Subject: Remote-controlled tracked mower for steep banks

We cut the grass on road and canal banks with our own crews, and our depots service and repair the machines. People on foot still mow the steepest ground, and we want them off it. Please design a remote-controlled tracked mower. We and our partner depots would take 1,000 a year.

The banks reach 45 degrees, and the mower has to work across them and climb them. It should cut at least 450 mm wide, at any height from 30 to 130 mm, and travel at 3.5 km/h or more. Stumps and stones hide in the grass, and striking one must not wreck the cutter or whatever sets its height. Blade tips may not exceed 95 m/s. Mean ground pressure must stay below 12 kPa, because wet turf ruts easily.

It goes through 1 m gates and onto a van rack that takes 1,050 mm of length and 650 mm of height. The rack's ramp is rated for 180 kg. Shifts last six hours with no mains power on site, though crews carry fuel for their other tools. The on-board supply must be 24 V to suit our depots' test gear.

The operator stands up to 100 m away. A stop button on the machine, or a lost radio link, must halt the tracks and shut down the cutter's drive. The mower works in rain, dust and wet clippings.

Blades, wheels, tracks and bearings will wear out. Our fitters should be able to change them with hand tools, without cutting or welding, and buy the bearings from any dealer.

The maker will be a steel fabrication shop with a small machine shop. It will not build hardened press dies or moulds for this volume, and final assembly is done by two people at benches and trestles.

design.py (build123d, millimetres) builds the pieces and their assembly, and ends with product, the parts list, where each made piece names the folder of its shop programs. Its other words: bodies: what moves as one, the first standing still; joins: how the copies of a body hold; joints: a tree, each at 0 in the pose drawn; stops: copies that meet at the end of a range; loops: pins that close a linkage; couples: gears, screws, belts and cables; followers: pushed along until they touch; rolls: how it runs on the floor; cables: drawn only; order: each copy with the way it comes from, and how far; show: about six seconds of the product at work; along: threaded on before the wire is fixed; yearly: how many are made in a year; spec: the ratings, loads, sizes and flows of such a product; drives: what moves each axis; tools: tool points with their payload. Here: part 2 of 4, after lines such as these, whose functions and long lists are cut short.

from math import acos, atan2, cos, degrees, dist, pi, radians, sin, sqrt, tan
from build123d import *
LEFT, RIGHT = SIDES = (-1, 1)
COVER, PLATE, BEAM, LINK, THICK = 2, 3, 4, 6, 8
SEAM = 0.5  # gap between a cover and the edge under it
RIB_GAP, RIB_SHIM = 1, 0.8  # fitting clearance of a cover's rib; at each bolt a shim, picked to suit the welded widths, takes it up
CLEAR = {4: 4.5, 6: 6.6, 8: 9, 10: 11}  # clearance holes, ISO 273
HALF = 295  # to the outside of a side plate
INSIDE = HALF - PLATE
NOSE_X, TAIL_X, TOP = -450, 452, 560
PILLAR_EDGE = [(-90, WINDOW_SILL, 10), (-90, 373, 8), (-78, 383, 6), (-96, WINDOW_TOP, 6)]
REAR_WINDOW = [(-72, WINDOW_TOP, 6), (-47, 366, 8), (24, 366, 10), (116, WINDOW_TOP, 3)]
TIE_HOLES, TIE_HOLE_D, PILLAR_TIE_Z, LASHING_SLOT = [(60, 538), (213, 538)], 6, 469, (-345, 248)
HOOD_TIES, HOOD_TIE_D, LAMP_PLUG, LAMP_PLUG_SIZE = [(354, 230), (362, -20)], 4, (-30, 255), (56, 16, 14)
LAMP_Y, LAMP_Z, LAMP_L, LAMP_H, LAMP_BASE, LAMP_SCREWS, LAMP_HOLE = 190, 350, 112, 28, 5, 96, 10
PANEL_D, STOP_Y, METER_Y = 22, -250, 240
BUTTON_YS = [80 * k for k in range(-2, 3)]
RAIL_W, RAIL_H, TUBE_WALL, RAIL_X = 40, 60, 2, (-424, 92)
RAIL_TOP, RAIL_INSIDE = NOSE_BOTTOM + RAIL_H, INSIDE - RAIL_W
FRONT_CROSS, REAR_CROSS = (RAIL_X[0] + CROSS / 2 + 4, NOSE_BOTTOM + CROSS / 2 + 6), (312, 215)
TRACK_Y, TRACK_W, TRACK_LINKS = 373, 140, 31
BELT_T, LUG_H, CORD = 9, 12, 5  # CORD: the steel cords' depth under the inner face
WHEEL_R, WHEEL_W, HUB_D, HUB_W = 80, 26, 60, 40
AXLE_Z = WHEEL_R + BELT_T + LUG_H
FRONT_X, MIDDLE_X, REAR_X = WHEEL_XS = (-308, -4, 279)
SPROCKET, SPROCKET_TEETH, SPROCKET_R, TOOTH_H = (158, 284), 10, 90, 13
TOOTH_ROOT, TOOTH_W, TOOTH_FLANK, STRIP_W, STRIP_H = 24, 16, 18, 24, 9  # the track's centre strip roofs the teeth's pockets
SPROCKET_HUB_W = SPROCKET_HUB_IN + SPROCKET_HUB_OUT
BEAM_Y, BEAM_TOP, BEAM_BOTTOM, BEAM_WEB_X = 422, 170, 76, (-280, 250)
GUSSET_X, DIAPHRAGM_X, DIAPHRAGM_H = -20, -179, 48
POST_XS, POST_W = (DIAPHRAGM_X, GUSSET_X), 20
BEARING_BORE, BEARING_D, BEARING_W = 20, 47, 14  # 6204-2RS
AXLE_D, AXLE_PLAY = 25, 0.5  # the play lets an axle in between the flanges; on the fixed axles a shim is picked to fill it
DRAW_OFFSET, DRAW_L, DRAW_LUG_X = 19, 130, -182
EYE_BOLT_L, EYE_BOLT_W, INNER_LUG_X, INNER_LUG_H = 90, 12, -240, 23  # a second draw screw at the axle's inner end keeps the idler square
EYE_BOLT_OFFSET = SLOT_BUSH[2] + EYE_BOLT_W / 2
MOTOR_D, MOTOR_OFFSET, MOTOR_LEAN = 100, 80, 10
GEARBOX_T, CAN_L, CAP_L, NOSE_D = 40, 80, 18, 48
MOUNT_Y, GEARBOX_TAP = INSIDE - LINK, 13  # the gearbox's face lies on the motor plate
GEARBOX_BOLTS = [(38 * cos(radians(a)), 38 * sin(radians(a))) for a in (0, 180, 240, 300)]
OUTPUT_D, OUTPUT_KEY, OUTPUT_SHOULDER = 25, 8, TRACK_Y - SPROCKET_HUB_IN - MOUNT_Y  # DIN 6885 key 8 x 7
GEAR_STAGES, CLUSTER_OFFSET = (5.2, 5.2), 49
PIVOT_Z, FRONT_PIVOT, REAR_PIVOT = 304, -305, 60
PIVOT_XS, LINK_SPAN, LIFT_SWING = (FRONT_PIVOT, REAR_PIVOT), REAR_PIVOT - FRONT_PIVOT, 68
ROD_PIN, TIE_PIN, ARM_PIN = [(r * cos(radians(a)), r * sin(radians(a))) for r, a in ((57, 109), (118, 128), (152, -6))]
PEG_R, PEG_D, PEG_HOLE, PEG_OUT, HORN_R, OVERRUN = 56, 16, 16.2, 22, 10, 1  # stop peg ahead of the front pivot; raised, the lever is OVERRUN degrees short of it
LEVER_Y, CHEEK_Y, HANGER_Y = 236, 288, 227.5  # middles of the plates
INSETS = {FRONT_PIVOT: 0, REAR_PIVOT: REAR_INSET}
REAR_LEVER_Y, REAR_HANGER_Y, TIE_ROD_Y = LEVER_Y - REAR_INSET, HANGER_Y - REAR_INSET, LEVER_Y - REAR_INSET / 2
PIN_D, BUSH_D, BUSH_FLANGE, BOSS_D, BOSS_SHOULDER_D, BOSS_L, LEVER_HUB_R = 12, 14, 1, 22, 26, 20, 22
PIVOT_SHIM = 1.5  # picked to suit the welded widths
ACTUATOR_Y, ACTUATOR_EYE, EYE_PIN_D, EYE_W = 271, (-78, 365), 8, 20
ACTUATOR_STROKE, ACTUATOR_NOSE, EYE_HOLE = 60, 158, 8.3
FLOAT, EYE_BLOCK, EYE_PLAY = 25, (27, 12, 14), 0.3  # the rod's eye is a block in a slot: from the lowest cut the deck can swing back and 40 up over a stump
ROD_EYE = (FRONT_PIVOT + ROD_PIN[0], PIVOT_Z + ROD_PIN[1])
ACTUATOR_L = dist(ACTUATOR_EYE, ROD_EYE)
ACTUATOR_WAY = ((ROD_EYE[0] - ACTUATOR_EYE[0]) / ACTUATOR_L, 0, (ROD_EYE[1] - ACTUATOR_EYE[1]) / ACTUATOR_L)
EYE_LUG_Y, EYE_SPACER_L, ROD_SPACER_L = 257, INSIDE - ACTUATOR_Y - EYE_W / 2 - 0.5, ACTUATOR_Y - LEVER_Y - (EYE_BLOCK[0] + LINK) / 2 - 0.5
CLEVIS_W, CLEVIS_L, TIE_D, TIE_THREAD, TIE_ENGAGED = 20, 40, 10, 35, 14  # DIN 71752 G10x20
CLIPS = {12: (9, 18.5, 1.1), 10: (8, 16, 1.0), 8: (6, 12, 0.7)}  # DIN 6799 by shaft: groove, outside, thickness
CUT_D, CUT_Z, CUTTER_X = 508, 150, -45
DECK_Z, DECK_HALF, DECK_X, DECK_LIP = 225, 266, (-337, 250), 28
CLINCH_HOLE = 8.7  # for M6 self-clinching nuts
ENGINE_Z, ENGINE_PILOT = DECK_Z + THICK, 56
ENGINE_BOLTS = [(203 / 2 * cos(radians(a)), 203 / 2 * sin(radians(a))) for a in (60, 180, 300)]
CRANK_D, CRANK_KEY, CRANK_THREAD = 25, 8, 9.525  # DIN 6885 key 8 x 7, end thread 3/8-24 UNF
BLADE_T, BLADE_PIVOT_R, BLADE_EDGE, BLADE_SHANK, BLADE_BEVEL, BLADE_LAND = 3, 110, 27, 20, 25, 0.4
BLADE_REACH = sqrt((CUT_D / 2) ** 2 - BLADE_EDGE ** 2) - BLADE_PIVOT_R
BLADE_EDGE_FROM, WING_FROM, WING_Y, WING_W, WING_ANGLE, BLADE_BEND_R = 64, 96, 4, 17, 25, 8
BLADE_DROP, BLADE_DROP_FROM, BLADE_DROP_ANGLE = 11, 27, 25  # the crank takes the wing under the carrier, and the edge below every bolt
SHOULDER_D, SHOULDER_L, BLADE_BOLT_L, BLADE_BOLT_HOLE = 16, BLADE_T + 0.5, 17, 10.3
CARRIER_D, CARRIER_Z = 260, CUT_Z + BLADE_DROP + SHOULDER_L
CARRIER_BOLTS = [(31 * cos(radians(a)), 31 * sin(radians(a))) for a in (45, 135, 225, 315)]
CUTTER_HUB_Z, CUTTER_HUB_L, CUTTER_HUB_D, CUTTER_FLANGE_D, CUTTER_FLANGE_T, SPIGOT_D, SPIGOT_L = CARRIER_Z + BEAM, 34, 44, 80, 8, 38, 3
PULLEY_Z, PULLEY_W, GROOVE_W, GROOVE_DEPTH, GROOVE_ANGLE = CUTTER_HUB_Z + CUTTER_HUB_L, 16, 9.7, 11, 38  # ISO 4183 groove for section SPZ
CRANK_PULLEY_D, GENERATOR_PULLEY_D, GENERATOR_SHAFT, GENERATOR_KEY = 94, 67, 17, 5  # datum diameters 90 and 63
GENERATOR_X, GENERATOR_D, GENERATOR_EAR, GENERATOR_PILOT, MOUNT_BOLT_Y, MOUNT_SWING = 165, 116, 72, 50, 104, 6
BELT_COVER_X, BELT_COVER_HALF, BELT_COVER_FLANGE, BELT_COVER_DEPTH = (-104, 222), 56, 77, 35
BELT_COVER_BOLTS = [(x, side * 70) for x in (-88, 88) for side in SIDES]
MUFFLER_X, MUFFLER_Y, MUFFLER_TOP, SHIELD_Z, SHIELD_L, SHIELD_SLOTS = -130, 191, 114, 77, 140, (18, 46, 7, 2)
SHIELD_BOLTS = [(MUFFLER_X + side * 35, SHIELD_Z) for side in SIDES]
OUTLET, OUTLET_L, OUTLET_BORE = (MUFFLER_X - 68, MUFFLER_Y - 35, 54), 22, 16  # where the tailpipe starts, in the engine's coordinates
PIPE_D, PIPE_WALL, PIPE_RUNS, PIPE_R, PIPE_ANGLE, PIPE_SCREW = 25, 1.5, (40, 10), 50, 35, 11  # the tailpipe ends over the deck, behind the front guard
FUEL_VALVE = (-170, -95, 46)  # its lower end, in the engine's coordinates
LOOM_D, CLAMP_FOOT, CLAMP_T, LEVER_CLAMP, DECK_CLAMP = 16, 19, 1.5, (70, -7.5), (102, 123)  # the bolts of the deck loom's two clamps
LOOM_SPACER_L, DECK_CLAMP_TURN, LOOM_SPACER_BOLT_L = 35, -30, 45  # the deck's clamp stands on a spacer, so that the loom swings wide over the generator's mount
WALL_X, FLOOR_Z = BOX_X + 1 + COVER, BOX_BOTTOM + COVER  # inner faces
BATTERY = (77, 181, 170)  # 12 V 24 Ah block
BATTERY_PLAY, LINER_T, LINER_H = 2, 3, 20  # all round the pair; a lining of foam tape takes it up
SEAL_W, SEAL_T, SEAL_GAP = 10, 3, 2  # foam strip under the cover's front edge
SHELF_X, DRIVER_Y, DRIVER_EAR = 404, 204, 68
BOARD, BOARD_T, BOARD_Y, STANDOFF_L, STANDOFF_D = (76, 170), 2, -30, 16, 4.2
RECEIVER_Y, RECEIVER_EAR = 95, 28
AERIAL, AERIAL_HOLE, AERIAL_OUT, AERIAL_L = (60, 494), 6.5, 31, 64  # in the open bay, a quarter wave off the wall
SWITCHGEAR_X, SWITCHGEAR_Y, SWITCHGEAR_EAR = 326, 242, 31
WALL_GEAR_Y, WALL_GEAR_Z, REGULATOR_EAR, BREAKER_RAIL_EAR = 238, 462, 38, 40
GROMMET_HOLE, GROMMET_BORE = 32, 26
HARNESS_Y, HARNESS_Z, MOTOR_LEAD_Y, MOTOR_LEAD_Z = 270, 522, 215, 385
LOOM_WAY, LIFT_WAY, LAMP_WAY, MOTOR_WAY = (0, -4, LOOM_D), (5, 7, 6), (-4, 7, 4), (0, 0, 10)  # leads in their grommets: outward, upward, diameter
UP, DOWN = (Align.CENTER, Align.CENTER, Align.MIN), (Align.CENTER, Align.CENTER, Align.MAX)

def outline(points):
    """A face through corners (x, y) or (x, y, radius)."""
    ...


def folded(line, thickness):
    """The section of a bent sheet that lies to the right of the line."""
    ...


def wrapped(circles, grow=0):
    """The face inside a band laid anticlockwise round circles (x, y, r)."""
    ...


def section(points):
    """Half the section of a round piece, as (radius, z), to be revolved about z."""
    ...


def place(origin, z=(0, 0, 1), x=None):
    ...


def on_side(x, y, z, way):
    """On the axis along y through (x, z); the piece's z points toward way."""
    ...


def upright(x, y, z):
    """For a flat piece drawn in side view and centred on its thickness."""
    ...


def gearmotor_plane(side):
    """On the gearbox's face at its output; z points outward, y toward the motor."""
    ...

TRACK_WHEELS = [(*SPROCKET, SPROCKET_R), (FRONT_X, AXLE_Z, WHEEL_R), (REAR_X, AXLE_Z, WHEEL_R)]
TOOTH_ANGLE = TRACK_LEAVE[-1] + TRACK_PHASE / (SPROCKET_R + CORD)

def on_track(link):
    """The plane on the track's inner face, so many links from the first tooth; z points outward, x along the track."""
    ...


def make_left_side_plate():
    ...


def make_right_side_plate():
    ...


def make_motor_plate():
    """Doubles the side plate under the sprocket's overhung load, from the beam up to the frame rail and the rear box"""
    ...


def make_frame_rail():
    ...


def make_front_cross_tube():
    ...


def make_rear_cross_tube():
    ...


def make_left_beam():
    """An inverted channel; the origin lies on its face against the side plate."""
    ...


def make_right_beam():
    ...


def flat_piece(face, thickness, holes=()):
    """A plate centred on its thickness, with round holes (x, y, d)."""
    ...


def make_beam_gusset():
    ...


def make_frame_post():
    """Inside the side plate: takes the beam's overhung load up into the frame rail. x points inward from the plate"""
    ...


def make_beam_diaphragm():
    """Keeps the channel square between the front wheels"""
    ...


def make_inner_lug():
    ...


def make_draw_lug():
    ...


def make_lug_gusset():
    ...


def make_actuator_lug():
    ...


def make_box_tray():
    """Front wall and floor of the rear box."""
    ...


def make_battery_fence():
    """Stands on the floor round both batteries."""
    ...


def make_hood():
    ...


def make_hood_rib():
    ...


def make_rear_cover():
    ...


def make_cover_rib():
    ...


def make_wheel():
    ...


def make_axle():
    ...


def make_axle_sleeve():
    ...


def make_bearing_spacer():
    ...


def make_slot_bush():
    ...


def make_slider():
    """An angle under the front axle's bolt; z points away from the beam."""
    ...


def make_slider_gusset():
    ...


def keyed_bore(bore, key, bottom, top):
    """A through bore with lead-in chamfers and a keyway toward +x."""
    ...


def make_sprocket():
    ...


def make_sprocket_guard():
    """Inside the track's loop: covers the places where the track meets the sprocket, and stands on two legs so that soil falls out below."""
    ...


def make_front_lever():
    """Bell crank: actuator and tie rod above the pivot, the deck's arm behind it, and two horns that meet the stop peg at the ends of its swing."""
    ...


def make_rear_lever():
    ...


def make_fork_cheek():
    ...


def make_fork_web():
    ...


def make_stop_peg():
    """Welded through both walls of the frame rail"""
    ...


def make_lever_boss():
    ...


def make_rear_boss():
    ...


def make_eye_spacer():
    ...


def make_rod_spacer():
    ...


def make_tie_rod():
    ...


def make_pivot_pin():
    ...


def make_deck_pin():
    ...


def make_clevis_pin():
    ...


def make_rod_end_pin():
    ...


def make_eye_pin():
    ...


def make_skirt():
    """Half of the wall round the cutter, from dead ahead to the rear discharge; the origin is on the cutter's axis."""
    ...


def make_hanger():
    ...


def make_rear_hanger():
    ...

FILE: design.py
def make_belt_cover():
    """A folded pan, closed at both ends; z = 0 is the deck's underside."""
    (front, rear), half, depth, relief = BELT_COVER_X, BELT_COVER_HALF - COVER, BELT_COVER_DEPTH - COVER, 2 * COVER + 1
    across = [(-BELT_COVER_FLANGE, 0), (-half, 0, 2 * COVER), (-half, -depth, COVER), (half, -depth, COVER), (half, 0, 2 * COVER), (BELT_COVER_FLANGE, 0)]
    along = [(front + COVER, -SEAM), (front + COVER, -depth, COVER), (rear - COVER, -depth, COVER), (rear - COVER, -SEAM)]
    with BuildPart() as cover:
        extrude(Plane.YZ.offset(front) * folded(across, COVER), amount=rear - front)
        with Locations(*[(x, 0, -BELT_COVER_DEPTH) for x in BELT_COVER_X]):
            Box(2 * relief, 2 * BELT_COVER_HALF, 2 * relief, mode=Mode.SUBTRACT)
        extrude(Plane.XZ * folded(along, COVER), amount=BELT_COVER_HALF - relief, both=True)
        with Locations(*[(x, 0, relief - BELT_COVER_DEPTH) for x in (front + COVER / 2, rear - COVER / 2)]):  # the end walls widen into the corners
            Box(COVER, 2 * (half - SEAM), BELT_COVER_DEPTH - relief - SEAM, align=UP)
        with BuildSketch():
            with Locations((CUTTER_X, 0)):
                Circle(CUTTER_HUB_D / 2 + 3)  # the hub's flange turns under this gap and throws clippings off
            with Locations(*BELT_COVER_BOLTS):
                Circle(CLEAR[6] / 2)
        extrude(amount=-BELT_COVER_DEPTH, mode=Mode.SUBTRACT)
    return cover.part


def make_heat_shield():
    """Over the muffler and in under the cowl and tank, in the engine's coordinates."""
    side, top = MUFFLER_Y + 6 + COVER, MUFFLER_TOP + 10
    with BuildPart() as shield:
        extrude(Plane.YZ.offset(MUFFLER_X - SHIELD_L / 2) * folded([(80, top), (side, top, 2 * COVER), (side, SHIELD_Z - 40)], COVER), amount=SHIELD_L)
        with BuildSketch(Plane.XZ.offset(-side)):
            with Locations(*SHIELD_BOLTS):
                Circle(CLEAR[6] / 2)
            with Locations((MUFFLER_X, SHIELD_Z)):
                with GridLocations(*SHIELD_SLOTS):
                    SlotOverall(20, 7, rotation=90)
        extrude(amount=COVER, mode=Mode.SUBTRACT)
    return shield.part


def make_tailpipe():
    """A short spout that aims the exhaust between the deck's edge and the front cross tube, out under the nose. It starts along z and bends toward x."""
    (first, last), a = PIPE_RUNS, radians(PIPE_ANGLE)
    with BuildPart() as pipe:
        with BuildLine(Plane.XZ):
            Line((0, 0), (0, first))
            JernArc((0, first), (0, 1), PIPE_R, -PIPE_ANGLE)
            PolarLine((PIPE_R * (1 - cos(a)), first + PIPE_R * sin(a)), last, 90 - PIPE_ANGLE)
        with BuildSketch():
            Circle(PIPE_D / 2)
            Circle(PIPE_D / 2 - PIPE_WALL, mode=Mode.SUBTRACT)
        sweep()
        with Locations((0, 0, PIPE_SCREW)):
            Cylinder(CLEAR[4] / 2, 2 * PIPE_D, rotation=(90, 0, 0), mode=Mode.SUBTRACT)
    return pipe.part


def groove_line(d):
    """A V-groove in a rim of diameter d, as (radius, z) from below; small pulleys take 34 degrees."""
    floor = GROOVE_W / 2 - GROOVE_DEPTH * tan(radians((GROOVE_ANGLE if d > 84 else 34) / 2))
    return [(d / 2, (PULLEY_W - GROOVE_W) / 2), (d / 2 - GROOVE_DEPTH, PULLEY_W / 2 - floor), (d / 2 - GROOVE_DEPTH, PULLEY_W / 2 + floor), (d / 2, (PULLEY_W + GROOVE_W) / 2)]


def pulley(d, bore, key):
    room = keyed_bore(bore, key, 0, PULLEY_W)
    with BuildPart() as part:
        revolve(section([(0, 0), (d / 2 - 0.5, 0), (d / 2, 0.5), *groove_line(d), (d / 2, PULLEY_W - 0.5), (d / 2 - 0.5, PULLEY_W), (0, PULLEY_W)]), Axis.Z)
        add(room, mode=Mode.SUBTRACT)
    return part.part


CRANK_PULLEY, GENERATOR_PULLEY = (CRANK_PULLEY_D, CRANK_D, CRANK_KEY), (GENERATOR_PULLEY_D, GENERATOR_SHAFT, GENERATOR_KEY)


def make_crank_pulley():
    return pulley(*CRANK_PULLEY)


def make_generator_pulley():
    return pulley(*GENERATOR_PULLEY)


CUTTER_HUB_SECTION = [(SPIGOT_D / 2 - 0.5, -SPIGOT_L), (SPIGOT_D / 2, 0.5 - SPIGOT_L), (SPIGOT_D / 2, 0), (CUTTER_FLANGE_D / 2 - 0.5, 0), (CUTTER_FLANGE_D / 2, 0.5),
                      (CUTTER_FLANGE_D / 2, CUTTER_FLANGE_T - 0.5), (CUTTER_FLANGE_D / 2 - 0.5, CUTTER_FLANGE_T), (CUTTER_HUB_D / 2 + 2, CUTTER_FLANGE_T),
                      (CUTTER_HUB_D / 2, CUTTER_FLANGE_T + 2), (CUTTER_HUB_D / 2, CUTTER_HUB_L - 0.5), (CUTTER_HUB_D / 2 - 0.5, CUTTER_HUB_L)]


def make_cutter_hub():
    room = keyed_bore(CRANK_D, CRANK_KEY, -SPIGOT_L, CUTTER_HUB_L)
    with BuildPart() as hub:
        revolve(section([(0, -SPIGOT_L), *CUTTER_HUB_SECTION, (0, CUTTER_HUB_L)]), Axis.Z)
        add(room, mode=Mode.SUBTRACT)
        with Locations(*CARRIER_BOLTS):
            Cylinder(8 / 2, CUTTER_FLANGE_T, align=UP, mode=Mode.SUBTRACT)
    return hub.part


def make_blade_carrier():
    holes = [(0, 0, SPIGOT_D + 0.3), *[(x, y, CLEAR[8]) for x, y in CARRIER_BOLTS], *[(side * BLADE_PIVOT_R, 0, BLADE_BOLT_HOLE) for side in SIDES]]
    return flat_piece(Face(Wire.make_circle(CARRIER_D / 2)), BEAM, holes)


def make_blade(bevelled=True):
    """Swings about its origin and cuts toward -y; it is cranked down from the shank, and the wing behind the edge lifts the grass."""
    plan = [(-BLADE_SHANK, -BLADE_SHANK, BLADE_SHANK), (BLADE_EDGE_FROM - 7, -BLADE_SHANK, 6), (BLADE_EDGE_FROM, -BLADE_EDGE), (BLADE_REACH, -BLADE_EDGE), (BLADE_REACH, WING_Y),
            (WING_FROM, WING_Y), (WING_FROM - 8, WING_Y - 8, 10), (BLADE_EDGE_FROM - 2, BLADE_SHANK, 15), (-BLADE_SHANK, BLADE_SHANK, BLADE_SHANK)]
    top, low = BLADE_DROP + BLADE_T, BLADE_DROP_FROM + BLADE_DROP / tan(radians(BLADE_DROP_ANGLE))
    crank = [(-BLADE_SHANK - 1, top), (BLADE_DROP_FROM, top, BLADE_BEND_R + BLADE_T), (low, BLADE_T, BLADE_BEND_R), (BLADE_REACH + 1, BLADE_T)]
    lead, a = WING_Y + (BLADE_BEND_R + BLADE_T) * tan(radians(WING_ANGLE / 2)) + 0.5, radians(WING_ANGLE)
    wing = [(WING_Y, BLADE_T), (lead, BLADE_T, BLADE_BEND_R), (lead + WING_W * cos(a), BLADE_T + WING_W * sin(a))]
    run = (BLADE_T - BLADE_LAND) / tan(radians(BLADE_BEVEL))
    with BuildPart() as blade:
        extrude(Plane.XZ * folded(crank, BLADE_T), amount=BLADE_EDGE + 1, both=True)
        extrude(outline(plan), amount=top + 1, both=True, mode=Mode.INTERSECT)
        extrude(Plane.YZ.offset(WING_FROM) * folded(wing, BLADE_T), amount=BLADE_REACH - WING_FROM)
        Cylinder(SHOULDER_D / 2 + 0.25, top, align=UP, mode=Mode.SUBTRACT)
        if bevelled:
            bevel = outline([(-BLADE_EDGE, BLADE_LAND), (run - BLADE_EDGE, BLADE_T), (-BLADE_EDGE, BLADE_T)])
            extrude(Plane.YZ * bevel, amount=BLADE_REACH, mode=Mode.SUBTRACT)
    return blade.part


# ---------------------------------------------------------------- bought units

def make_track():
    """Rubber track 140 x 60 x 31: staggered tread blocks, guide horns, and pockets between the steel cores;
    over each pocket the centre strip is slit crosswise, so that the tooth pushes mud out."""
    block = outline([(11, 10), (11, 22), (17, 28), (17, 46), (11, 54), (11, 69.5), (-11, 69.5), (-11, 55), (-25, 51), (-25, 29), (-13, 25), (-13, 10)])
    with BuildPart() as lug:
        extrude(Plane.XY.offset(BELT_T - 4) * block, amount=LUG_H + 5, taper=12)
    with BuildPart() as horns:
        for side in SIDES:
            with BuildSketch(Plane.XY.offset(2)):
                with Locations((0, side * 23)):
                    Rectangle(24, 18)
            with BuildSketch(Plane.XY.offset(-19)):
                with Locations((0, side * 21)):
                    Rectangle(12, 8)
            loft()
    flank = lambda rise: TOOTH_ROOT / 2 + 2 - rise * tan(radians(TOOTH_FLANK))
    with BuildPart() as pocket:
        extrude(Plane.XZ * outline([(-flank(-3), -3), (flank(-3), -3), (flank(TOOTH_H + 2), TOOTH_H + 2), (-flank(TOOTH_H + 2), TOOTH_H + 2)]), amount=TOOTH_W / 2 + 1, both=True)
        with BuildSketch(Plane.XY.offset(TOOTH_H)):
            for side in SIDES:
                Rectangle(20, 1.5, rotation=45 * side)
        extrude(amount=LUG_H)
    with BuildPart() as track:
        extrude(Plane.XZ * wrapped(TRACK_WHEELS, BELT_T), amount=TRACK_W / 2, both=True)
        extrude(Plane.XZ * wrapped(TRACK_WHEELS, BELT_T + STRIP_H), amount=STRIP_W / 2, both=True)
        with Locations(*[on_track(k + 0.25) for k in range(TRACK_LINKS)]):
            add(lug.part)
        with Locations(*[on_track(k + 0.75) for k in range(TRACK_LINKS)]):
            add(lug.part, rotation=(0, 0, 180))
        extrude(Plane.XZ * wrapped(TRACK_WHEELS, BELT_T + LUG_H), amount=TRACK_W, both=True, mode=Mode.INTERSECT)
        extrude(Plane.XZ * wrapped(TRACK_WHEELS), amount=TRACK_W, both=True, mode=Mode.SUBTRACT)
        with Locations(*[on_track(k + 0.5) for k in range(TRACK_LINKS)]):
            add(horns.part)
        with Locations(*[on_track(k) for k in range(TRACK_LINKS)]):
            add(pocket.part, mode=Mode.SUBTRACT)
    return track.part


def turned(*steps):
    """A stepped round part: (diameter, from z, to z) for each step."""
    with BuildPart() as part:
        for d, bottom, top in steps:
            with Locations((0, 0, bottom)):
                Cylinder(d / 2, top - bottom, align=UP)
    return part.part


def ring(bore, outside, height):
    with BuildPart() as part:
        Cylinder(outside / 2, height, align=UP)
        Cylinder(bore / 2, height, align=UP, mode=Mode.SUBTRACT)
    return part.part


KEY_H = {5: 5, 8: 7}


def make_key(width, length):
    """DIN 6885 A, lying along z; x = 0 is its back."""
    with BuildPart() as key:
        with BuildSketch(Plane.YZ):
            SlotOverall(length, width, rotation=90)
        extrude(amount=-KEY_H[width])
    return key.part


# Parallel keys: width, length, middle along the shaft, back from the axis
OUTPUT_KEY_SEAT = (OUTPUT_KEY, 50, OUTPUT_SHOULDER + SPROCKET_HUB_W / 2 - 1, OUTPUT_D / 2 + 3)
CRANK_KEY_SEAT = (CRANK_KEY, 40, PULLEY_Z + PULLEY_W - 23 - ENGINE_Z, CRANK_D / 2 + 3)
GENERATOR_KEY_SEAT = (GENERATOR_KEY, 14, PULLEY_Z + PULLEY_W / 2 + 0.5 - ENGINE_Z, GENERATOR_SHAFT / 2 + 2)


def keyed_shaft(shaft, seat, end, way, thread_d, depth):
    """Cuts the key's seat, and the tapped hole in the end that faces way."""
    width, length, middle, back = seat
    key = make_key(width, length)
    with BuildPart() as part:
        add(shaft)
        with Locations((back, 0, middle)):
            add(key, mode=Mode.SUBTRACT)
        with Locations((0, 0, end)):
            Cylinder(thread_d / 2, depth, align=DOWN if way > 0 else UP, mode=Mode.SUBTRACT)
    return part.part


OUTPUT_END = OUTPUT_SHOULDER + SPROCKET_HUB_W - 1


def make_gearbox():
    """Two spur stages in a cast case; z = 0 is its face against the motor plate. Teeth, bearings and seal are left off"""
    with BuildPart() as case:
        extrude(wrapped([(0, 0, MOTOR_D / 2), (0, MOTOR_OFFSET, MOTOR_D / 2 + 2)]), amount=-GEARBOX_T)
        Cylinder(NOSE_D / 2, OUTPUT_SHOULDER - 6, align=UP)
        with Locations((0, MOTOR_OFFSET)):
            Cylinder(MOTOR_D / 2, HALF - MOUNT_Y + 6, align=UP)
            with Locations((0, 0, HALF - MOUNT_Y + 4)):
                Cylinder(MOTOR_D / 2 - 9, 2, align=UP, mode=Mode.SUBTRACT)
        with BuildSketch(Plane.XY.offset(-14)):
            Circle(44)
            with Locations((0, CLUSTER_OFFSET), (0, MOTOR_OFFSET - 10)):
                Circle(28)
        extrude(amount=-23, mode=Mode.SUBTRACT)
        for y, d, bottom, top in ((0, 30.06, -GEARBOX_T + 2, OUTPUT_SHOULDER), (CLUSTER_OFFSET, 10.06, -GEARBOX_T + 1, -6), (MOTOR_OFFSET, 12.06, -GEARBOX_T, -20)):
            with Locations((0, y, bottom)):
                Cylinder(d / 2, top - bottom, align=UP, mode=Mode.SUBTRACT)
        with Locations(*GEARBOX_BOLTS):
            Cylinder(8 / 2, GEARBOX_TAP, align=DOWN, mode=Mode.SUBTRACT)
    return case.part


def make_output_shaft():
    shaft = turned((30, -GEARBOX_T + 2.5, OUTPUT_SHOULDER), (81, -28.5, -14.2), (OUTPUT_D, OUTPUT_SHOULDER, OUTPUT_END))
    return keyed_shaft(shaft, OUTPUT_KEY_SEAT, OUTPUT_END, 1, 10, 28)


def make_cluster_gear():
    return turned((10, -GEARBOX_T + 1.2, -6.2), (51, -36.8, -29), (16, -29, -14.2))


def make_motor_rotor():
    back = -GEARBOX_T - CAN_L
    return turned((10, -37, -29), (12, back - 10, -37), (52, back + 0.3, -GEARBOX_T - 0.3))


def make_motor_stator():
    with BuildPart() as can:
        with Locations((0, 0, -GEARBOX_T)):
            Cylinder(MOTOR_D / 2, CAN_L, align=DOWN)
            Cylinder(27, CAN_L, align=DOWN, mode=Mode.SUBTRACT)
    return can.part


def make_motor_end_cap():
    """Holds the rear bearing, the Hall sensors and the spring-applied brake."""
    back = -GEARBOX_T - CAN_L
    with BuildPart() as cap:
        revolve(section([(6.03, back), (MOTOR_D / 2 + 1, back), (MOTOR_D / 2 + 1, back - 7, 2), (34, back - 9), (32, back - CAP_L, 2), (0, back - CAP_L),
                         (0, back - 11), (6.03, back - 11)]), Axis.Z)
    return cap.part


WIPER_Z, WIPER_SPIGOT = ACTUATOR_NOSE - 6, (26, 4)


def make_actuator_case():
    """Gearcase, ribbed tube and motor. The rear eye is the origin, z runs along the rod, y toward the motor."""
    with BuildPart() as case:
        with Locations((0, 32, 36)):
            Cylinder(16.5, 76, align=UP)
        fillet(case.edges().sort_by(Axis.Z)[-1], 3)
        extrude(Plane.XY.offset(16) * outline([(-18, -18, 6), (18, -18, 6), (18, 50, 17), (-18, 50, 17)]), amount=20)
        extrude(Plane.YZ * outline([(-9, 16), (-9, -9, 8), (9, -9, 8), (9, 16)]), amount=EYE_W / 2, both=True)
        Cylinder(EYE_PIN_D / 2, EYE_W, rotation=(0, 90, 0), mode=Mode.SUBTRACT)
        with BuildSketch(Plane.XY.offset(36)):
            RectangleRounded(34, 32, 6)
            with GridLocations(34, 12, 2, 2):
                Circle(1.5, mode=Mode.SUBTRACT)
            with GridLocations(12, 32, 2, 2):
                Circle(1.5, mode=Mode.SUBTRACT)
            Circle(EYE_W / 2 + 0.05, mode=Mode.SUBTRACT)
        extrude(amount=WIPER_Z - 36)
        with Locations((0, 0, WIPER_Z)):
            Cylinder(WIPER_SPIGOT[0] / 2 - 0.02, WIPER_SPIGOT[1], align=DOWN, mode=Mode.SUBTRACT)
    return case.part


def make_actuator_wiper():
    with BuildPart() as cap:
        with BuildSketch(Plane.XY.offset(WIPER_Z)):
            RectangleRounded(35, 33, 6)
        extrude(amount=ACTUATOR_NOSE - WIPER_Z)
        with Locations((0, 0, WIPER_Z)):
            Cylinder(WIPER_SPIGOT[0] / 2, WIPER_SPIGOT[1], align=DOWN)
            Cylinder(EYE_W / 2 + 0.05, 20, mode=Mode.SUBTRACT)
        with Locations((0, 0, ACTUATOR_NOSE)):
            with GridLocations(25, 23, 2, 2):
                Cylinder(2.5, 2, align=UP)
    return cap.part


def make_actuator_rod():
    """The deck's weight keeps the eye block at the near end of its slot."""
    nose = ACTUATOR_L + FLOAT + EYE_BLOCK[2] / 2 + 5
    with BuildPart() as rod:
        with Locations((0, 0, nose)):
            Cylinder(EYE_W / 2, nose - 36 - ACTUATOR_STROKE, align=DOWN)
        chamfer(rod.edges().sort_by(Axis.Z)[-1], 1)
        with BuildSketch(Plane.YZ):
            with Locations((0, ACTUATOR_L + (FLOAT + EYE_PLAY) / 2)):
                RectangleRounded(EYE_BLOCK[1] + EYE_PLAY, EYE_BLOCK[2] + FLOAT + EYE_PLAY, 2)
        extrude(amount=EYE_W, both=True, mode=Mode.SUBTRACT)
    return rod.part


def make_actuator_block():
    with BuildPart() as block:
        with BuildSketch(Plane.YZ):
            with Locations((0, ACTUATOR_L)):
                RectangleRounded(*EYE_BLOCK[1:], 2)
                Circle(EYE_PIN_D / 2, mode=Mode.SUBTRACT)
        extrude(amount=EYE_BLOCK[0] / 2, both=True)
    return block.part


CASE_TOP, COWL_TOP, CYLINDER_Z = 132, 240, 78
CRANK_SHOULDER, CRANK_END = PULLEY_Z + PULLEY_W - ENGINE_Z, CUTTER_HUB_Z + 3 - ENGINE_Z


def make_crankcase():
    """196 cc vertical-shaft engine; z = 0 is its mounting face, the cylinder points forward"""
    with BuildPart() as case:
        with BuildSketch():
            Circle(88)
            add(wrapped([(x, y, 14) for x, y in ENGINE_BOLTS]))
        extrude(amount=16)
        revolve(section([(0, 16), (82, 16), (92, 50, 20), (92, CASE_TOP, 2), (0, CASE_TOP)]), Axis.Z)
        with Locations((82.75, 0, CASE_TOP)):  # the flywheel brake's shoe, held off
            Box(4.5, 16, 30, align=UP)
        Cylinder(ENGINE_PILOT / 2, 10, align=DOWN)
        for start, length, width, height in ((-70, 130, 78, 78), *[(-100 - 11 * k, 4, 112, 104) for k in range(8)], (-188, 22, 108, 100), (-210, 22, 80, 78)):
            with BuildSketch(Plane.YZ.offset(start)):  # barrel, fins, head, valve cover
                with Locations((0, CYLINDER_Z)):
                    RectangleRounded(width, height, 16)
            extrude(amount=-length)
        Cylinder(35.06 / 2, 400, mode=Mode.SUBTRACT)
        with Locations((0, 0, CYLINDER_Z)):
            Cylinder(60, 56, mode=Mode.SUBTRACT)
        with Locations(*ENGINE_BOLTS):
            Cylinder(8 / 2, 16, align=UP, mode=Mode.SUBTRACT)
    return case.part


def make_crankshaft():
    shaft = turned((CRANK_D, CRANK_END, CRANK_SHOULDER), (35, CRANK_SHOULDER, CASE_TOP + 4), (110, CYLINDER_Z - 27.8, CYLINDER_Z + 27.8), (160, CASE_TOP + 4, CASE_TOP + 44))
    return keyed_shaft(shaft, CRANK_KEY_SEAT, CRANK_END, -1, CRANK_THREAD, 32)


def make_engine_cowl():
    """Fan cowl and fuel tank, with the recoil starter and the filler cap"""
    plan = lambda z, front, rear, half: Plane.XY.offset(z) * outline([(front, -0.45 * half, 30), (-60, -half, 110), (rear, -half, 60), (rear, half, 60), (-60, half, 110), (front, 0.45 * half, 30)])
    with BuildPart() as cowl:
        loft([plan(CASE_TOP, -200, 135, 120), plan(160, -206, 146, 130), plan(205, -186, 146, 128), plan(COWL_TOP, -140, 128, 108)])
        revolve(section([(0, COWL_TOP), (88, COWL_TOP), (78, COWL_TOP + 22, 10), (0, COWL_TOP + 22)]), Axis.Z)
        with Locations((0, 0, CASE_TOP)):
            Cylinder(86, 52, align=UP, mode=Mode.SUBTRACT)
        with Locations((0, 0, COWL_TOP + 22)):
            with PolarLocations(54, 20):  # cooling air inlet
                Box(28, 6, 10, mode=Mode.SUBTRACT)
        with BuildSketch(Plane.XY.offset(COWL_TOP)):
            with Locations((94, -66)):
                RegularPolygon(25, 12)
            with Locations((100, 50)):
                SlotOverall(70, 20, rotation=110)
        extrude(amount=22)
    return cowl.part

def make_air_cleaner():
    with BuildPart() as box:
        with Locations((-110, -167, 70)):
            Box(160, 66, 108, align=UP)
        fillet(box.edges().filter_by(Axis.Z), 20)
        chamfer(box.edges().group_by(Axis.Z)[-1], 12)
        with BuildSketch(Plane.XY.offset(146)):
            with Locations((-110, -167)):
                RectangleRounded(165, 71, 22.5)
        extrude(amount=6)
        with Locations(Location((-170, -56, 95), (90, 0, 0))):  # carburettor
            Cylinder(19, 86, align=UP)
        with Locations(FUEL_VALVE):  # its fuel valve, shut unless it is energised
            Cylinder(9, 34, align=UP)
    return box.part


def make_muffler():
    with BuildPart() as muffler:
        with Locations((MUFFLER_X, MUFFLER_Y - 35, MUFFLER_TOP)):
            Box(130, 70, 86, align=DOWN)
        fillet(muffler.edges(), 14)
        with Locations(Location((-170, 56, CYLINDER_Z), (-90, 0, 0))):
            Cylinder(14, 76, align=UP)
        with Locations(Location((OUTLET[0] - OUTLET_L, *OUTLET[1:]), (0, 90, 0))):
            Cylinder(PIPE_D / 2 - PIPE_WALL - 0.1, OUTLET_L + 4, align=UP)
            Cylinder(OUTLET_BORE / 2, OUTLET_L + 4, align=UP, mode=Mode.SUBTRACT)
        with Locations((OUTLET[0] - PIPE_SCREW, *OUTLET[1:])):
            Cylinder(4 / 2, PIPE_D, rotation=(90, 0, 0), mode=Mode.SUBTRACT)
        with Locations(*[on_side(x, MUFFLER_Y + 6, z, 1) for x, z in SHIELD_BOLTS]):
            Cylinder(7, 7, align=DOWN)
            Cylinder(3, 14, align=DOWN, mode=Mode.SUBTRACT)
    return muffler.part


STARTER_AT = (45, 112)


def make_starter_motor():
    with BuildPart() as motor:
        with Locations((*STARTER_AT, CASE_TOP)):
            Cylinder(27, 95, align=DOWN)
        fillet(motor.edges().sort_by(Axis.Z)[0], 5)
    return motor.part


GENERATOR_H, GENERATOR_END = 112, PULLEY_Z + 1 - ENGINE_Z


def make_generator_case():
    with BuildPart() as case:
        revolve(section([(0, -8), (GENERATOR_PILOT / 2, -8), (GENERATOR_PILOT / 2, 0), (GENERATOR_D / 2, 0), (GENERATOR_D / 2, GENERATOR_H - 14, 8),
                         (40, GENERATOR_H, 8), (0, GENERATOR_H)]), Axis.Z)
        with BuildSketch():
            SlotCenterToCenter(2 * GENERATOR_EAR, 24, rotation=90)
        extrude(amount=10)
        with Locations((0, 0, 55)):
            with PolarLocations(GENERATOR_D / 2, 18):
                Box(8, 6, 60, mode=Mode.SUBTRACT)
        Cylinder(22.06 / 2, 2 * (GENERATOR_H - 8), mode=Mode.SUBTRACT)
        with Locations((0, 0, 20)):
            Cylinder(38, 66, align=UP, mode=Mode.SUBTRACT)
        with GridLocations(0, 2 * GENERATOR_EAR, 1, 2):
            Cylinder(CLEAR[8] / 2, 10, align=UP, mode=Mode.SUBTRACT)
    return case.part


def make_generator_rotor():
    shaft = turned((GENERATOR_SHAFT, GENERATOR_END, CRANK_SHOULDER), (22, CRANK_SHOULDER, GENERATOR_H - 9), (74, 20.2, 85.8))
    return keyed_shaft(shaft, GENERATOR_KEY_SEAT, GENERATOR_END, -1, 8, 22)


def make_v_belt():
    """Section XPZ, 9.7 x 8; z = 0 is its middle. Its cogs are left off"""
    span, narrow = GENERATOR_X - CUTTER_X, GROOVE_W / 2 - 8 * tan(radians(GROOVE_ANGLE / 2))
    wheels = [(0, 0, CRANK_PULLEY_D / 2), (span, 0, GENERATOR_PULLEY_D / 2)]
    with BuildPart() as belt:
        extrude(wrapped(wheels), amount=GROOVE_W / 2, both=True)
        extrude(wrapped(wheels, -8), amount=narrow, both=True, mode=Mode.SUBTRACT)
        for side in SIDES:
            loft([Plane.XY.offset(side * narrow) * wrapped(wheels, -8), Plane.XY.offset(side * GROOVE_W / 2) * wrapped(wheels, -0.3)], ruled=True, mode=Mode.SUBTRACT)
    return belt.part


def make_clevis():
    """DIN 71752 G10x20; the pin lies along y at the origin, the thread along z."""
    with BuildPart() as clevis:
        extrude(Plane.XZ * outline([(-10, -12, 6), (10, -12, 6), (10, 27), (-10, 27)]), amount=CLEVIS_W / 2, both=True)
        with Locations((0, 0, 27)):
            Cylinder(9, CLEVIS_L - 27, align=UP)
        with Locations((0, 0, 22)):
            Box(30, 10.3, 40, align=DOWN, mode=Mode.SUBTRACT)
        Cylinder(TIE_D / 2, 2 * CLEVIS_L, mode=Mode.SUBTRACT)
        Cylinder(TIE_D / 2, CLEVIS_W, rotation=(90, 0, 0), mode=Mode.SUBTRACT)
    return clevis.part


def make_bush(length):
    """Flanged bronze bush; the flange stands on z = 0."""
    with BuildPart() as bush:
        Cylinder(10, BUSH_FLANGE, align=UP)
        Cylinder((BUSH_D + 0.04) / 2, length, align=DOWN)  # s6, for an H7 seat
        Cylinder(PIN_D / 2, 4 * length, mode=Mode.SUBTRACT)
    return bush.part


def make_lamp_housing():
    with BuildPart() as housing:
        with BuildSketch():
            SlotOverall(LAMP_L, LAMP_H)
        extrude(amount=LAMP_BASE)
        chamfer(housing.edges().group_by(Axis.Z)[-1], 1.5)
        Cylinder(LAMP_HOLE / 2 - 0.5, 6, align=DOWN)  # takes the lead through the sheet
        with GridLocations(LAMP_SCREWS, 0, 2, 1):
            Cylinder(CLEAR[4] / 2, LAMP_BASE, align=UP, mode=Mode.SUBTRACT)
    return housing.part


def make_lamp_lens():
    with BuildPart() as lens:
        with BuildSketch(Plane.XY.offset(LAMP_BASE)):
            SlotOverall(LAMP_SCREWS - 11, LAMP_H - 8)
        extrude(amount=4)
        fillet(lens.edges().group_by(Axis.Z)[-1], 2.5)
        with Locations((0, 0, LAMP_BASE + 4)):
            with GridLocations(13, 0, 6, 1):
                Cone(5.5, 3, 2, align=UP)
    return lens.part


def panel_device(head, depth):
    """A 22 mm panel device: its head, threaded barrel and contact block."""
    with BuildPart() as device:
        add(head)
        Cylinder(PANEL_D / 2, 14, align=DOWN)
        Cylinder(PANEL_D / 2 - 2, depth, align=DOWN)
    return device.part


def make_stop_switch():
    return panel_device(turned((26, 0, 4)), 34)


def make_stop_mushroom():
    with BuildPart() as cap:
        revolve(section([(0, 4), (10, 4), (10, 7.5), (13.5, 8), (13.5, 13.5, 4), (0, 14.5)]), Axis.Z)
    return cap.part


def make_push_button():
    with BuildPart() as head:
        revolve(section([(0, 0), (12.5, 0), (11.5, 2), (9, 2), (9, 1.2), (8.5, 1.2), (8.5, 2.4), (0, 2.4)]), Axis.Z)
    return panel_device(head.part, 30)


def make_charge_socket():
    with BuildPart() as head:
        Cylinder(13, 4, align=UP)
        fillet(head.edges().sort_by(Axis.Z)[-1], 2)
    return panel_device(head.part, 26)


def make_voltmeter():
    with BuildPart() as head:
        with BuildSketch():
            RectangleRounded(48, 30, 3)
        extrude(amount=10)
        with Locations((0, 0, 10)):
            Box(38, 20, 2, mode=Mode.SUBTRACT)
    return panel_device(head.part, 30)


def make_battery():
    with BuildPart() as block:
        Box(*BATTERY, align=UP)
        fillet(block.edges().filter_by(Axis.Z), 4)
        chamfer(block.edges().group_by(Axis.Z)[0], 2)
        with Locations((-24, 0, BATTERY[2])):
            with GridLocations(0, 150, 1, 2):
                Box(12, 12, 8, align=UP)
    return block.part


def make_battery_liner():
    length, width = BATTERY[0] + 2 * BATTERY_PLAY, 2 * (BATTERY[1] + BATTERY_PLAY)
    with BuildPart() as tape:
        with BuildSketch():
            RectangleRounded(length, width, COVER)
            Rectangle(length - 2 * LINER_T, width - 2 * LINER_T, mode=Mode.SUBTRACT)
        extrude(amount=LINER_H)
    return tape.part


def eared_box(length, width, height, ear, fins=0):
    """A case on a 2 mm base with a screw hole at each end of x."""
    with BuildPart() as case:
        with BuildSketch():
            RectangleRounded(2 * ear + 12, width, 4)
            with GridLocations(2 * ear, 0, 2, 1):
                Circle(CLEAR[4] / 2, mode=Mode.SUBTRACT)
        extrude(amount=2)
        Box(length, width, height, align=UP)
        if fins:
            with Locations((0, 0, height)):
                with GridLocations(0, width / (fins + 0.5), 1, fins):
                    Box(length, 5, 12, mode=Mode.SUBTRACT)
    return case.part


def make_motor_driver():
    return eared_box(120, 62, 44, DRIVER_EAR, 6)


def make_receiver():
    return eared_box(42, 30, 16, RECEIVER_EAR)


def make_regulator():
    return eared_box(62, 60, 28, REGULATOR_EAR, 6)


def make_solenoid(can_d, height):
    """A coil can on a foot, with two terminal studs on its cap."""
    foot = eared_box(20, 24, 4, SWITCHGEAR_EAR)
    with BuildPart() as switch:
        add(foot)
        Cylinder(can_d / 2, height - 16, align=UP)
        with BuildSketch(Plane.XY.offset(height - 16)):
            RectangleRounded(can_d, can_d + 4, 6)
        extrude(amount=16)
        with Locations((0, 0, height)):
            with GridLocations(0, 26, 1, 2):
                Cylinder(6, 6, align=UP)
                Cylinder(3, 14, align=UP)
    return switch.part


def make_breaker_rail():
    """EN 60715 top hat rail, 35 x 7.5."""
    with BuildPart() as rail:
        extrude(Plane.YZ * folded([(-17.5, 7.5), (-12.5, 7.5), (-12.5, 1), (12.5, 1), (12.5, 7.5), (17.5, 7.5)], 1), amount=BREAKER_RAIL_EAR + 8, both=True)
        with GridLocations(2 * BREAKER_RAIL_EAR, 0, 2, 1):
            Cylinder(CLEAR[4] / 2, 4, mode=Mode.SUBTRACT)
    return rail.part


def make_breaker(width):
    """One pole; its claws reach behind the rail's lips."""
    half = [(17.6, 7.5), (17.6, 6.5), (17, 6.5), (18, 3), (40, 3), (40, 52), (22.5, 52), (22.5, 70), (5, 70), (5, 78)]
    with BuildPart() as breaker:
        extrude(Plane.YZ * outline(half + [(-y, z) for y, z in half[::-1]]), amount=width / 2, both=True)
    return breaker.part


def make_grommet(*ways):
    """A blind grommet; its membrane is pierced for each lead (x, y, d)."""
    r, R = GROMMET_BORE / 2, GROMMET_HOLE / 2
    with BuildPart() as grommet:
        revolve(section([(0, -COVER), (r, -COVER), (r, -COVER - 2.5), (R + 0.2, -COVER - 2.5), (R + 1.2, -COVER), (R, -COVER), (R, 0), (R + 3, 0), (R + 3, 2.5, 1.5),
                         (r, 2.5), (r, 0), (0, 0)]), Axis.Z)
        for x, y, d in ways:
            with Locations((x, y)):
                Cylinder(d / 2, 4 * COVER, mode=Mode.SUBTRACT)
    return grommet.part


def make_cover_seal():
    with BuildPart() as strip:
        Box(SEAL_W, 2 * INSIDE, SEAL_T, align=UP)
    return strip.part


def make_aerial():
    """An elbow dipole on an SMA bulkhead socket, 1/4-36; z points out of the wall, the whip along y."""
    with BuildPart() as aerial:
        Cylinder(6.35 / 2, 10, align=DOWN)
        Cylinder(5, AERIAL_OUT + 4, align=UP)
        with Locations(Location((0, 0, AERIAL_OUT - 1), (-90, 0, 0))):
            Cone(4.5, 3.5, AERIAL_L, align=UP)
        fillet(aerial.edges().sort_by(Axis.Y)[-1], 2)
    return aerial.part


def make_loom_clamp():
    """A lined P-clip; its bolt stands at the origin, the loom runs along x."""
    r = LOOM_D / 2 + CLAMP_T
    with BuildPart() as clamp:
        with BuildSketch(Plane.YZ):
            with Locations((-CLAMP_FOOT, r)):
                Circle(r)
                Circle(LOOM_D / 2, mode=Mode.SUBTRACT)
            with Locations((-CLAMP_FOOT, 0)):
                Rectangle(CLAMP_FOOT + 8, CLAMP_T, align=(Align.MIN, Align.MIN))
        extrude(amount=7.5, both=True)
        Cylinder(CLEAR[6] / 2, 2 * CLAMP_T, mode=Mode.SUBTRACT)
    return clamp.part


# Push-in cable ties: hole, the sheet's thickness, radius of the loop, its middle (y, z)
RAIL_TIE, HOOD_TIE = (TIE_HOLE_D, PLATE, 6, (-7, 11)), (HOOD_TIE_D, COVER, 4, (0, 7))
LOOM_TIE = (TIE_HOLE_D, PLATE, GROMMET_BORE / 2, (HARNESS_Z - TIE_HOLES[1][1], INSIDE - HARNESS_Y))
BARB, BARB_L = 0.4, 4


def barbed_stem(hole, sheet):
    """A split arrowhead that goes down through a sheet under z = 0."""
    r, grip = hole / 2 - 0.1, sheet + 0.1
    with BuildPart() as stem:
        revolve(section([(0, 0), (r, 0), (r, -grip), (hole / 2 + BARB, -grip), (r / 2, -grip - BARB_L), (0, -grip - BARB_L)]), Axis.Z)
        Box(2 * hole, 3 * BARB, grip + BARB_L, align=DOWN, mode=Mode.SUBTRACT)
    return stem.part


def make_cable_tie(hole, sheet, radius, middle):
    """z = 0 lies on the sheet, the leads run along x."""
    stem = barbed_stem(hole, sheet)
    with BuildPart() as tie:
        with BuildSketch(Plane.YZ):
            add(outline([(middle[0] - 4, 0), (4, 0), (4, 2), (middle[0] + 2, middle[1]), (middle[0] - 2, middle[1])]))
            with Locations(middle):
                Circle(radius + 1)
                Circle(radius, mode=Mode.SUBTRACT)
        extrude(amount=hole / 2 + 0.5, both=True)
        add(stem)
    return tie.part


def pillar_x(z):
    """The window pillar's front and rear edge at that height."""
    return [a[0] + (b[0] - a[0]) * (z - a[1]) / (b[1] - a[1]) for a, b in (PILLAR_EDGE[2:], REAR_WINDOW[:2])]


def make_pillar_tie():
    """Round the pillar and the actuator's lead; y = 0 is the pillar's outer face."""
    front, rear, lead = pillar_x(PILLAR_TIE_Z + 2)[0], pillar_x(PILLAR_TIE_Z - 2)[1], PLATE + LIFT_WAY[2]
    inside = [(front, 0), (front, PLATE), ((front + rear) / 2, lead + 1, 4), (rear, PLATE), (rear, 0)]
    outside = [(front - 1, -1, 1), (front - 1, PLATE + 1, 1), ((front + rear) / 2, lead + 2.2, 5), (rear + 1, PLATE + 1, 1), (rear + 1, -1, 1)]
    with BuildPart() as tie:
        extrude(outline(outside), amount=2, both=True)
        extrude(outline(inside), amount=2, both=True, mode=Mode.SUBTRACT)
    return tie.part


def make_lamp_plug():
    """A keyed plug in its socket, hanging under z = 0 from a push-in stem."""
    (length, width, height), stem = LAMP_PLUG_SIZE, barbed_stem(HOOD_TIE_D, COVER)
    with BuildPart() as plug:
        Box(length, width, height, align=DOWN)
        fillet(plug.edges().filter_by(Axis.X), 3)
        with Locations((length / 4, 0, -height)):  # latch
            Box(14, 6, 3, align=DOWN)
        add(stem, rotation=(180, 0, 0))
    return plug.part


# ---------------------------------------------------------------- standard parts

FLANGE_HEADS = {6: (10, 6, 14), 8: (13, 8, 18), CRANK_THREAD: (14, 9, 21), 10: (15, 9, 22)}  # DIN 6921: across flats, height, flange


def make_flange_bolt(d, length):
    flats, height, flange = FLANGE_HEADS[d]
    with BuildPart() as bolt:
        with BuildSketch():
            RegularPolygon(flats / 2, 6, major_radius=False)
        extrude(amount=height)
        revolve(section([(0, -length), (d / 2 - 0.6, -length), (d / 2, 0.6 - length), (d / 2, 0), (flange / 2, 0), (flange / 2, 1), (flats / 2, 2.2), (0, 2.2)]), Axis.Z)
    return bolt.part


def make_blade_bolt():
    with BuildPart() as bolt:
        with BuildSketch():
            RegularPolygon(12, 6, major_radius=False)
        extrude(amount=5)
        Cylinder(SHOULDER_D / 2, SHOULDER_L, align=DOWN)
        Cylinder(5, SHOULDER_L + BLADE_BOLT_L, align=DOWN)
    return bolt.part


def make_hex_bolt(d, length):
    flats, height = {8: (13, 5.3), 10: (16, 6.4)}[d]
    with BuildPart() as bolt:
        with BuildSketch():
            RegularPolygon(flats / 2, 6, major_radius=False)
        extrude(amount=height)
        Cylinder(d / 2, length, align=DOWN)
    return bolt.part


def make_eye_bolt():
    """DIN 444 M10, threaded up to the eye; the eye's hole lies along y, the shank along z."""
    with BuildPart() as bolt:
        Cylinder(10, EYE_BOLT_W, rotation=(90, 0, 0))
        Cylinder(10 / 2, EYE_BOLT_L, align=UP)
        Cylinder(10.2 / 2, EYE_BOLT_W, rotation=(90, 0, 0), mode=Mode.SUBTRACT)
    return bolt.part


def make_pan_screw(d, length):
    head, height = {3: (5.6, 2.4), 4: (8, 3.1)}[d]
    with BuildPart() as screw:
        revolve(section([(0, -length), (d / 2, -length), (d / 2, 0), (head / 2, 0), (head / 2, height, 0.6 * height), (0, height)]), Axis.Z)
        with Locations((0, 0, height)):
            Box(0.55 * head, 0.8, 2.4, mode=Mode.SUBTRACT)
            Box(0.8, 0.55 * head, 2.4, mode=Mode.SUBTRACT)
    return screw.part


def make_nut(d, flats, height, collar=0):
    with BuildPart() as nut:
        with BuildSketch():
            RegularPolygon(flats / 2, 6, major_radius=False)
        extrude(amount=height)
        if collar:
            Cylinder(0.45 * flats, height + collar, align=UP)
        Cylinder(d / 2, height + collar, align=UP, mode=Mode.SUBTRACT)
    return nut.part


def make_clinch_nut():
    with BuildPart() as nut:
        revolve(section([(3, -0.9), (CLINCH_HOLE / 2, -0.9), (CLINCH_HOLE / 2, 0), (5.5, 0), (5.5, 4), (3, 4)]), Axis.Z)
    return nut.part


def make_clip(shaft):
    groove, outside, thickness = CLIPS[shaft]
    with BuildPart() as clip:
        with BuildSketch():
            Circle(outside / 2)
            Circle(groove / 2, mode=Mode.SUBTRACT)
            Rectangle(outside, 0.85 * groove, align=(Align.MIN, Align.CENTER), mode=Mode.SUBTRACT)
        extrude(amount=thickness)
    return clip.part


# ---------------------------------------------------------------- places

WHEELS = [(side, x) for side in SIDES for x in WHEEL_XS]
PIVOTS = [(side, x) for side in SIDES for x in PIVOT_XS]
ENGINE, GENERATOR = Location((CUTTER_X, 0, ENGINE_Z)), Location((GENERATOR_X, 0, ENGINE_Z))
TIE_Z, ARM_Z = PIVOT_Z + TIE_PIN[1], PIVOT_Z + ARM_PIN[1]
NUT_H, THIN_NUT_H, WASHER_T = 8.4, 5, 1.6


def gearmotor(side, y=0):
    return gearmotor_plane(side).location * Location((0, y, 0))


def output(side, z=0):
    """On a gearmotor's output shaft, turned so that a tooth stands in the track's first pocket."""
    return place((SPROCKET[0], side * (MOUNT_Y + z), SPROCKET[1]), (0, side, 0), (cos(TOOTH_ANGLE), 0, sin(TOOTH_ANGLE)))


def actuator(side):
    return place((ACTUATOR_EYE[0], side * ACTUATOR_Y, ACTUATOR_EYE[1]), ACTUATOR_WAY, (0, -1, 0))


def keyed(seat):
    return Location((seat[3], 0, seat[2]))


def tie_end(side, x, along=0):
    """At a tie rod's pin, or so far from it along the rod."""
    way = 1 if x == FRONT_PIVOT else -1
    return place((x + TIE_PIN[0] + way * along, side * TIE_ROD_Y, TIE_Z), (way, 0, 0), (0, 0, 1))


def clevis_washer(side, x, k):
    """Both washers of a clevis lie on one side of its lever: inside the front one, outside the rear one."""
    way = -side if x == FRONT_PIVOT else side
    return on_side(x + TIE_PIN[0], side * (LEVER_Y - INSETS[x]) + way * (LINK / 2 + 0.25 + k * (WASHER_T + 0.25)), TIE_Z, way)


def lamp(side):
    return place((NOSE_X, side * LAMP_Y, LAMP_Z), (-1, 0, 0))


def on_wall(y, z, out=0):
    return place((WALL_X + out, y, z), (1, 0, 0))


def under(x, y, z):
    return place((x, y, z), (0, 0, -1))


def clipped(pin_place, sizes):
    """Where a pin's clip sits, its mouth downward."""
    return pin_place * Location((0, 0, -sizes[3] - CLIPS[sizes[0]][2] - 0.05))


def pin_at(x, y, z, way):
    return place((x, y, z), (0, way, 0), (0, 0, -1))


PIVOT_PINS = [pin_at(x, side * HALF, PIVOT_Z, side) for side, x in PIVOTS]
DECK_PINS = [pin_at(x + ARM_PIN[0], side * (HANGER_Y - INSETS[x] - LINK / 2), ARM_Z, -side) for side, x in PIVOTS]
CLEVIS_PINS = [pin_at(x + TIE_PIN[0], side * (TIE_ROD_Y + CLEVIS_W / 2), TIE_Z, side) for side, x in PIVOTS]
ROD_END_PINS = [pin_at(ROD_EYE[0], side * (CHEEK_Y + LINK / 2), ROD_EYE[1], side) for side in SIDES]
EYE_PINS = [pin_at(ACTUATOR_EYE[0], side * HALF, ACTUATOR_EYE[1], side) for side in SIDES]
BLADES = [Location((CUTTER_X, 0, CUT_Z), (0, 0, a)) * Location((BLADE_PIVOT_R, 0, 0)) for a in (0, 180)]
BEARINGS = [on_side(x, side * (TRACK_Y + k * (HUB_W - BEARING_W) / 2 - BEARING_W / 2), AXLE_Z, side) for side, x in WHEELS for k in SIDES]
POWER_Y, SOCKET_Y = BUTTON_YS[4], BUTTON_YS[3]
EYE_BOLT_Y = HALF - EYE_BOLT_OFFSET
TAILPIPE = ENGINE * place(OUTLET, (-1, 0, 0), (0, 0, -1))
LOOM_CLAMPS = [on_side(REAR_PIVOT + LEVER_CLAMP[0], REAR_LEVER_Y - LINK / 2, PIVOT_Z + LEVER_CLAMP[1], LEFT),
               Location((*DECK_CLAMP, DECK_Z + LOOM_SPACER_L), (0, 0, DECK_CLAMP_TURN))]
RAIL_TIES = [(LEFT, *TIE_HOLES[0]), (LEFT, *TIE_HOLES[1]), (RIGHT, *TIE_HOLES[0])]

if __name__ == "__main__":
    frame_rail, beam_gusset, draw_lug, lug_gusset, actuator_lug = make_frame_rail(), make_beam_gusset(), make_draw_lug(), make_lug_gusset(), make_actuator_lug()
    hood_rib, cover_rib, rib_shim, track, wheel, sprocket = make_hood_rib(), make_cover_rib(), ring(6.4, 14, RIB_SHIM), make_track(), make_wheel(), make_sprocket()
    axle, axle_sleeve, bearing_spacer, slider, slider_gusset = make_axle(), make_axle_sleeve(), make_bearing_spacer(), make_slider(), make_slider_gusset()
    inner_ring, outer_ring, slot_bush, axle_shim = ring(BEARING_BORE, 28.6, BEARING_W), ring(28.7, BEARING_D, BEARING_W), make_slot_bush(), ring(10.5, 30, AXLE_PLAY)
    motor_plate, gearbox, output_shaft, cluster_gear = make_motor_plate(), make_gearbox(), make_output_shaft(), make_cluster_gear()
    motor_stator, motor_rotor, motor_end_cap = make_motor_stator(), make_motor_rotor(), make_motor_end_cap()
    front_lever, rear_lever, fork_cheek, fork_web, lever_boss = make_front_lever(), make_rear_lever(), make_fork_cheek(), make_fork_web(), make_lever_boss()
    rear_boss, tie_rod, clevis, eye_spacer, pivot_bush, arm_bush = make_rear_boss(), make_tie_rod(), make_clevis(), make_eye_spacer(), make_bush(BOSS_L - 1), make_bush(LINK)
    pivot_pin, deck_pin, clevis_pin, rod_end_pin, eye_pin = make_pivot_pin(), make_deck_pin(), make_clevis_pin(), make_rod_end_pin(), make_eye_pin()
    clip_12, clip_10, clip_8 = make_clip(PIN_D), make_clip(TIE_D), make_clip(EYE_PIN_D)
    actuator_case, actuator_wiper, actuator_rod, actuator_block = make_actuator_case(), make_actuator_wiper(), make_actuator_rod(), make_actuator_block()
    frame_post, beam_diaphragm, inner_lug, stop_peg = make_frame_post(), make_beam_diaphragm(), make_inner_lug(), make_stop_peg()
    eye_bolt, clamp_bolt, pivot_shim, rod_spacer = make_eye_bolt(), make_hex_bolt(10, 40), ring(PIN_D, 18, PIVOT_SHIM), make_rod_spacer()
    skirt, hanger, rear_hanger, blade, blade_bolt = make_skirt(), make_hanger(), make_rear_hanger(), make_blade(), make_blade_bolt()
    loom_clamp, rail_tie, hood_tie, pillar_tie = make_loom_clamp(), make_cable_tie(*RAIL_TIE), make_cable_tie(*HOOD_TIE), make_pillar_tie()
    lamp_housing, lamp_lens, push_button, battery = make_lamp_housing(), make_lamp_lens(), make_push_button(), make_battery()
    motor_driver, grommet, output_key = make_motor_driver(), make_grommet(MOTOR_WAY), make_key(*OUTPUT_KEY_SEAT[:2])
    m6x10, m6x12, m6x16, m6x190 = make_flange_bolt(6, 10), make_flange_bolt(6, 12), make_flange_bolt(6, 16), make_flange_bolt(6, 190)
    m8x12, m8x20, m8x25, m10x25 = make_flange_bolt(8, 12), make_flange_bolt(8, 20), make_flange_bolt(8, 25), make_flange_bolt(10, 25)
    m3x6, m4x6, m4x14, box_stud, clinch_nut = make_pan_screw(3, 6), make_pan_screw(4, 6), make_pan_screw(4, 14), turned((4, 0, 10)), make_clinch_nut()
    draw_screw, draw_nut, jam_nut = turned((10, -DRAW_L, 0)), make_nut(10, 16, NUT_H), make_nut(10, 16, THIN_NUT_H)
    lock_4, lock_6, lock_8, lock_10 = make_nut(4, 7, 3.2, 1.8), make_nut(6, 10, 5.2, 1.8), make_nut(8, 13, 6.8, 2.4), make_nut(10, 16, NUT_H, 3)
    panel_nut, washer_10, standoff, end_washer = make_nut(PANEL_D, 26, 4), ring(10.5, 18, WASHER_T), ring(3, STANDOFF_D, STANDOFF_L), ring(10.5, 36, 3)
    sprocket_guard = make_sprocket_guard()

    assembly = Compound(children=[
        # chassis
        Location((0, -HALF, 0)) * make_left_side_plate(),  # Left side plate-1
        Location((0, HALF, 0)) * make_right_side_plate(),  # Right side plate-1
        *[Location((0, side * (INSIDE - RAIL_W / 2), RAIL_TOP - RAIL_H / 2)) * frame_rail for side in SIDES],  # Frame rail
        *[upright(0, side * (INSIDE - LINK / 2), 0) * motor_plate for side in SIDES],  # Motor plate
        Location((FRONT_CROSS[0], 0, FRONT_CROSS[1])) * make_front_cross_tube(),  # Front cross tube-1
        Location((REAR_CROSS[0], 0, REAR_CROSS[1])) * make_rear_cross_tube(),  # Rear cross tube-1
        Location((0, 0, 0)) * make_box_tray(),  # Box tray-1
        Location((0, 0, FLOOR_Z)) * make_battery_fence(),  # Battery fence-1
        Location((0, -HALF, 0)) * make_left_beam(),  # Left beam-1
        Location((0, HALF, 0)) * make_right_beam(),  # Right beam-1
        *[place((GUSSET_X, side * HALF, BEAM_TOP), (side, 0, 0), (0, side, 0)) * beam_gusset for side in SIDES],  # Beam gusset
        *[place((DRAW_LUG_X + LINK / 2, side * BEAM_Y, AXLE_Z), (side, 0, 0), (0, 0, -1)) * draw_lug for side in SIDES],  # Draw lug
        *[place((DRAW_LUG_X + LINK, side * BEAM_Y, AXLE_Z + 16), (0, 0, side)) * lug_gusset for side in SIDES],  # Lug gusset
        *[place((INNER_LUG_X + LINK / 2, side * HALF, AXLE_Z), (-side, 0, 0), (0, 0, -1)) * inner_lug for side in SIDES],  # Inner lug
        *[place((DIAPHRAGM_X, side * (HALF + BEAM_Y) / 2, BEAM_TOP - BEAM), (1, 0, 0)) * beam_diaphragm for side in SIDES],  # Beam diaphragm
        *[place((x, side * INSIDE, 0), (-side, 0, 0), (0, -side, 0)) * frame_post for side in SIDES for x in POST_XS],  # Frame post
        *[upright(ACTUATOR_EYE[0], side * EYE_LUG_Y, ACTUATOR_EYE[1]) * actuator_lug for side in SIDES],  # Actuator lug
        *[on_side(FRONT_PIVOT - PEG_R, side * (INSIDE - SEAM), PIVOT_Z, -side) * stop_peg for side in SIDES],  # Stop peg
        # covers
        Location((0, 0, 0)) * make_hood(),  # Hood-1
        *[upright(0, side * (INSIDE - RIB_GAP - LINK / 2), 0) * hood_rib for side in SIDES],  # Hood rib
        Location((0, 0, 0)) * make_rear_cover(),  # Rear cover-1
        *[upright(0, side * (INSIDE - RIB_GAP - LINK / 2), 0) * cover_rib for side in SIDES],  # Cover rib
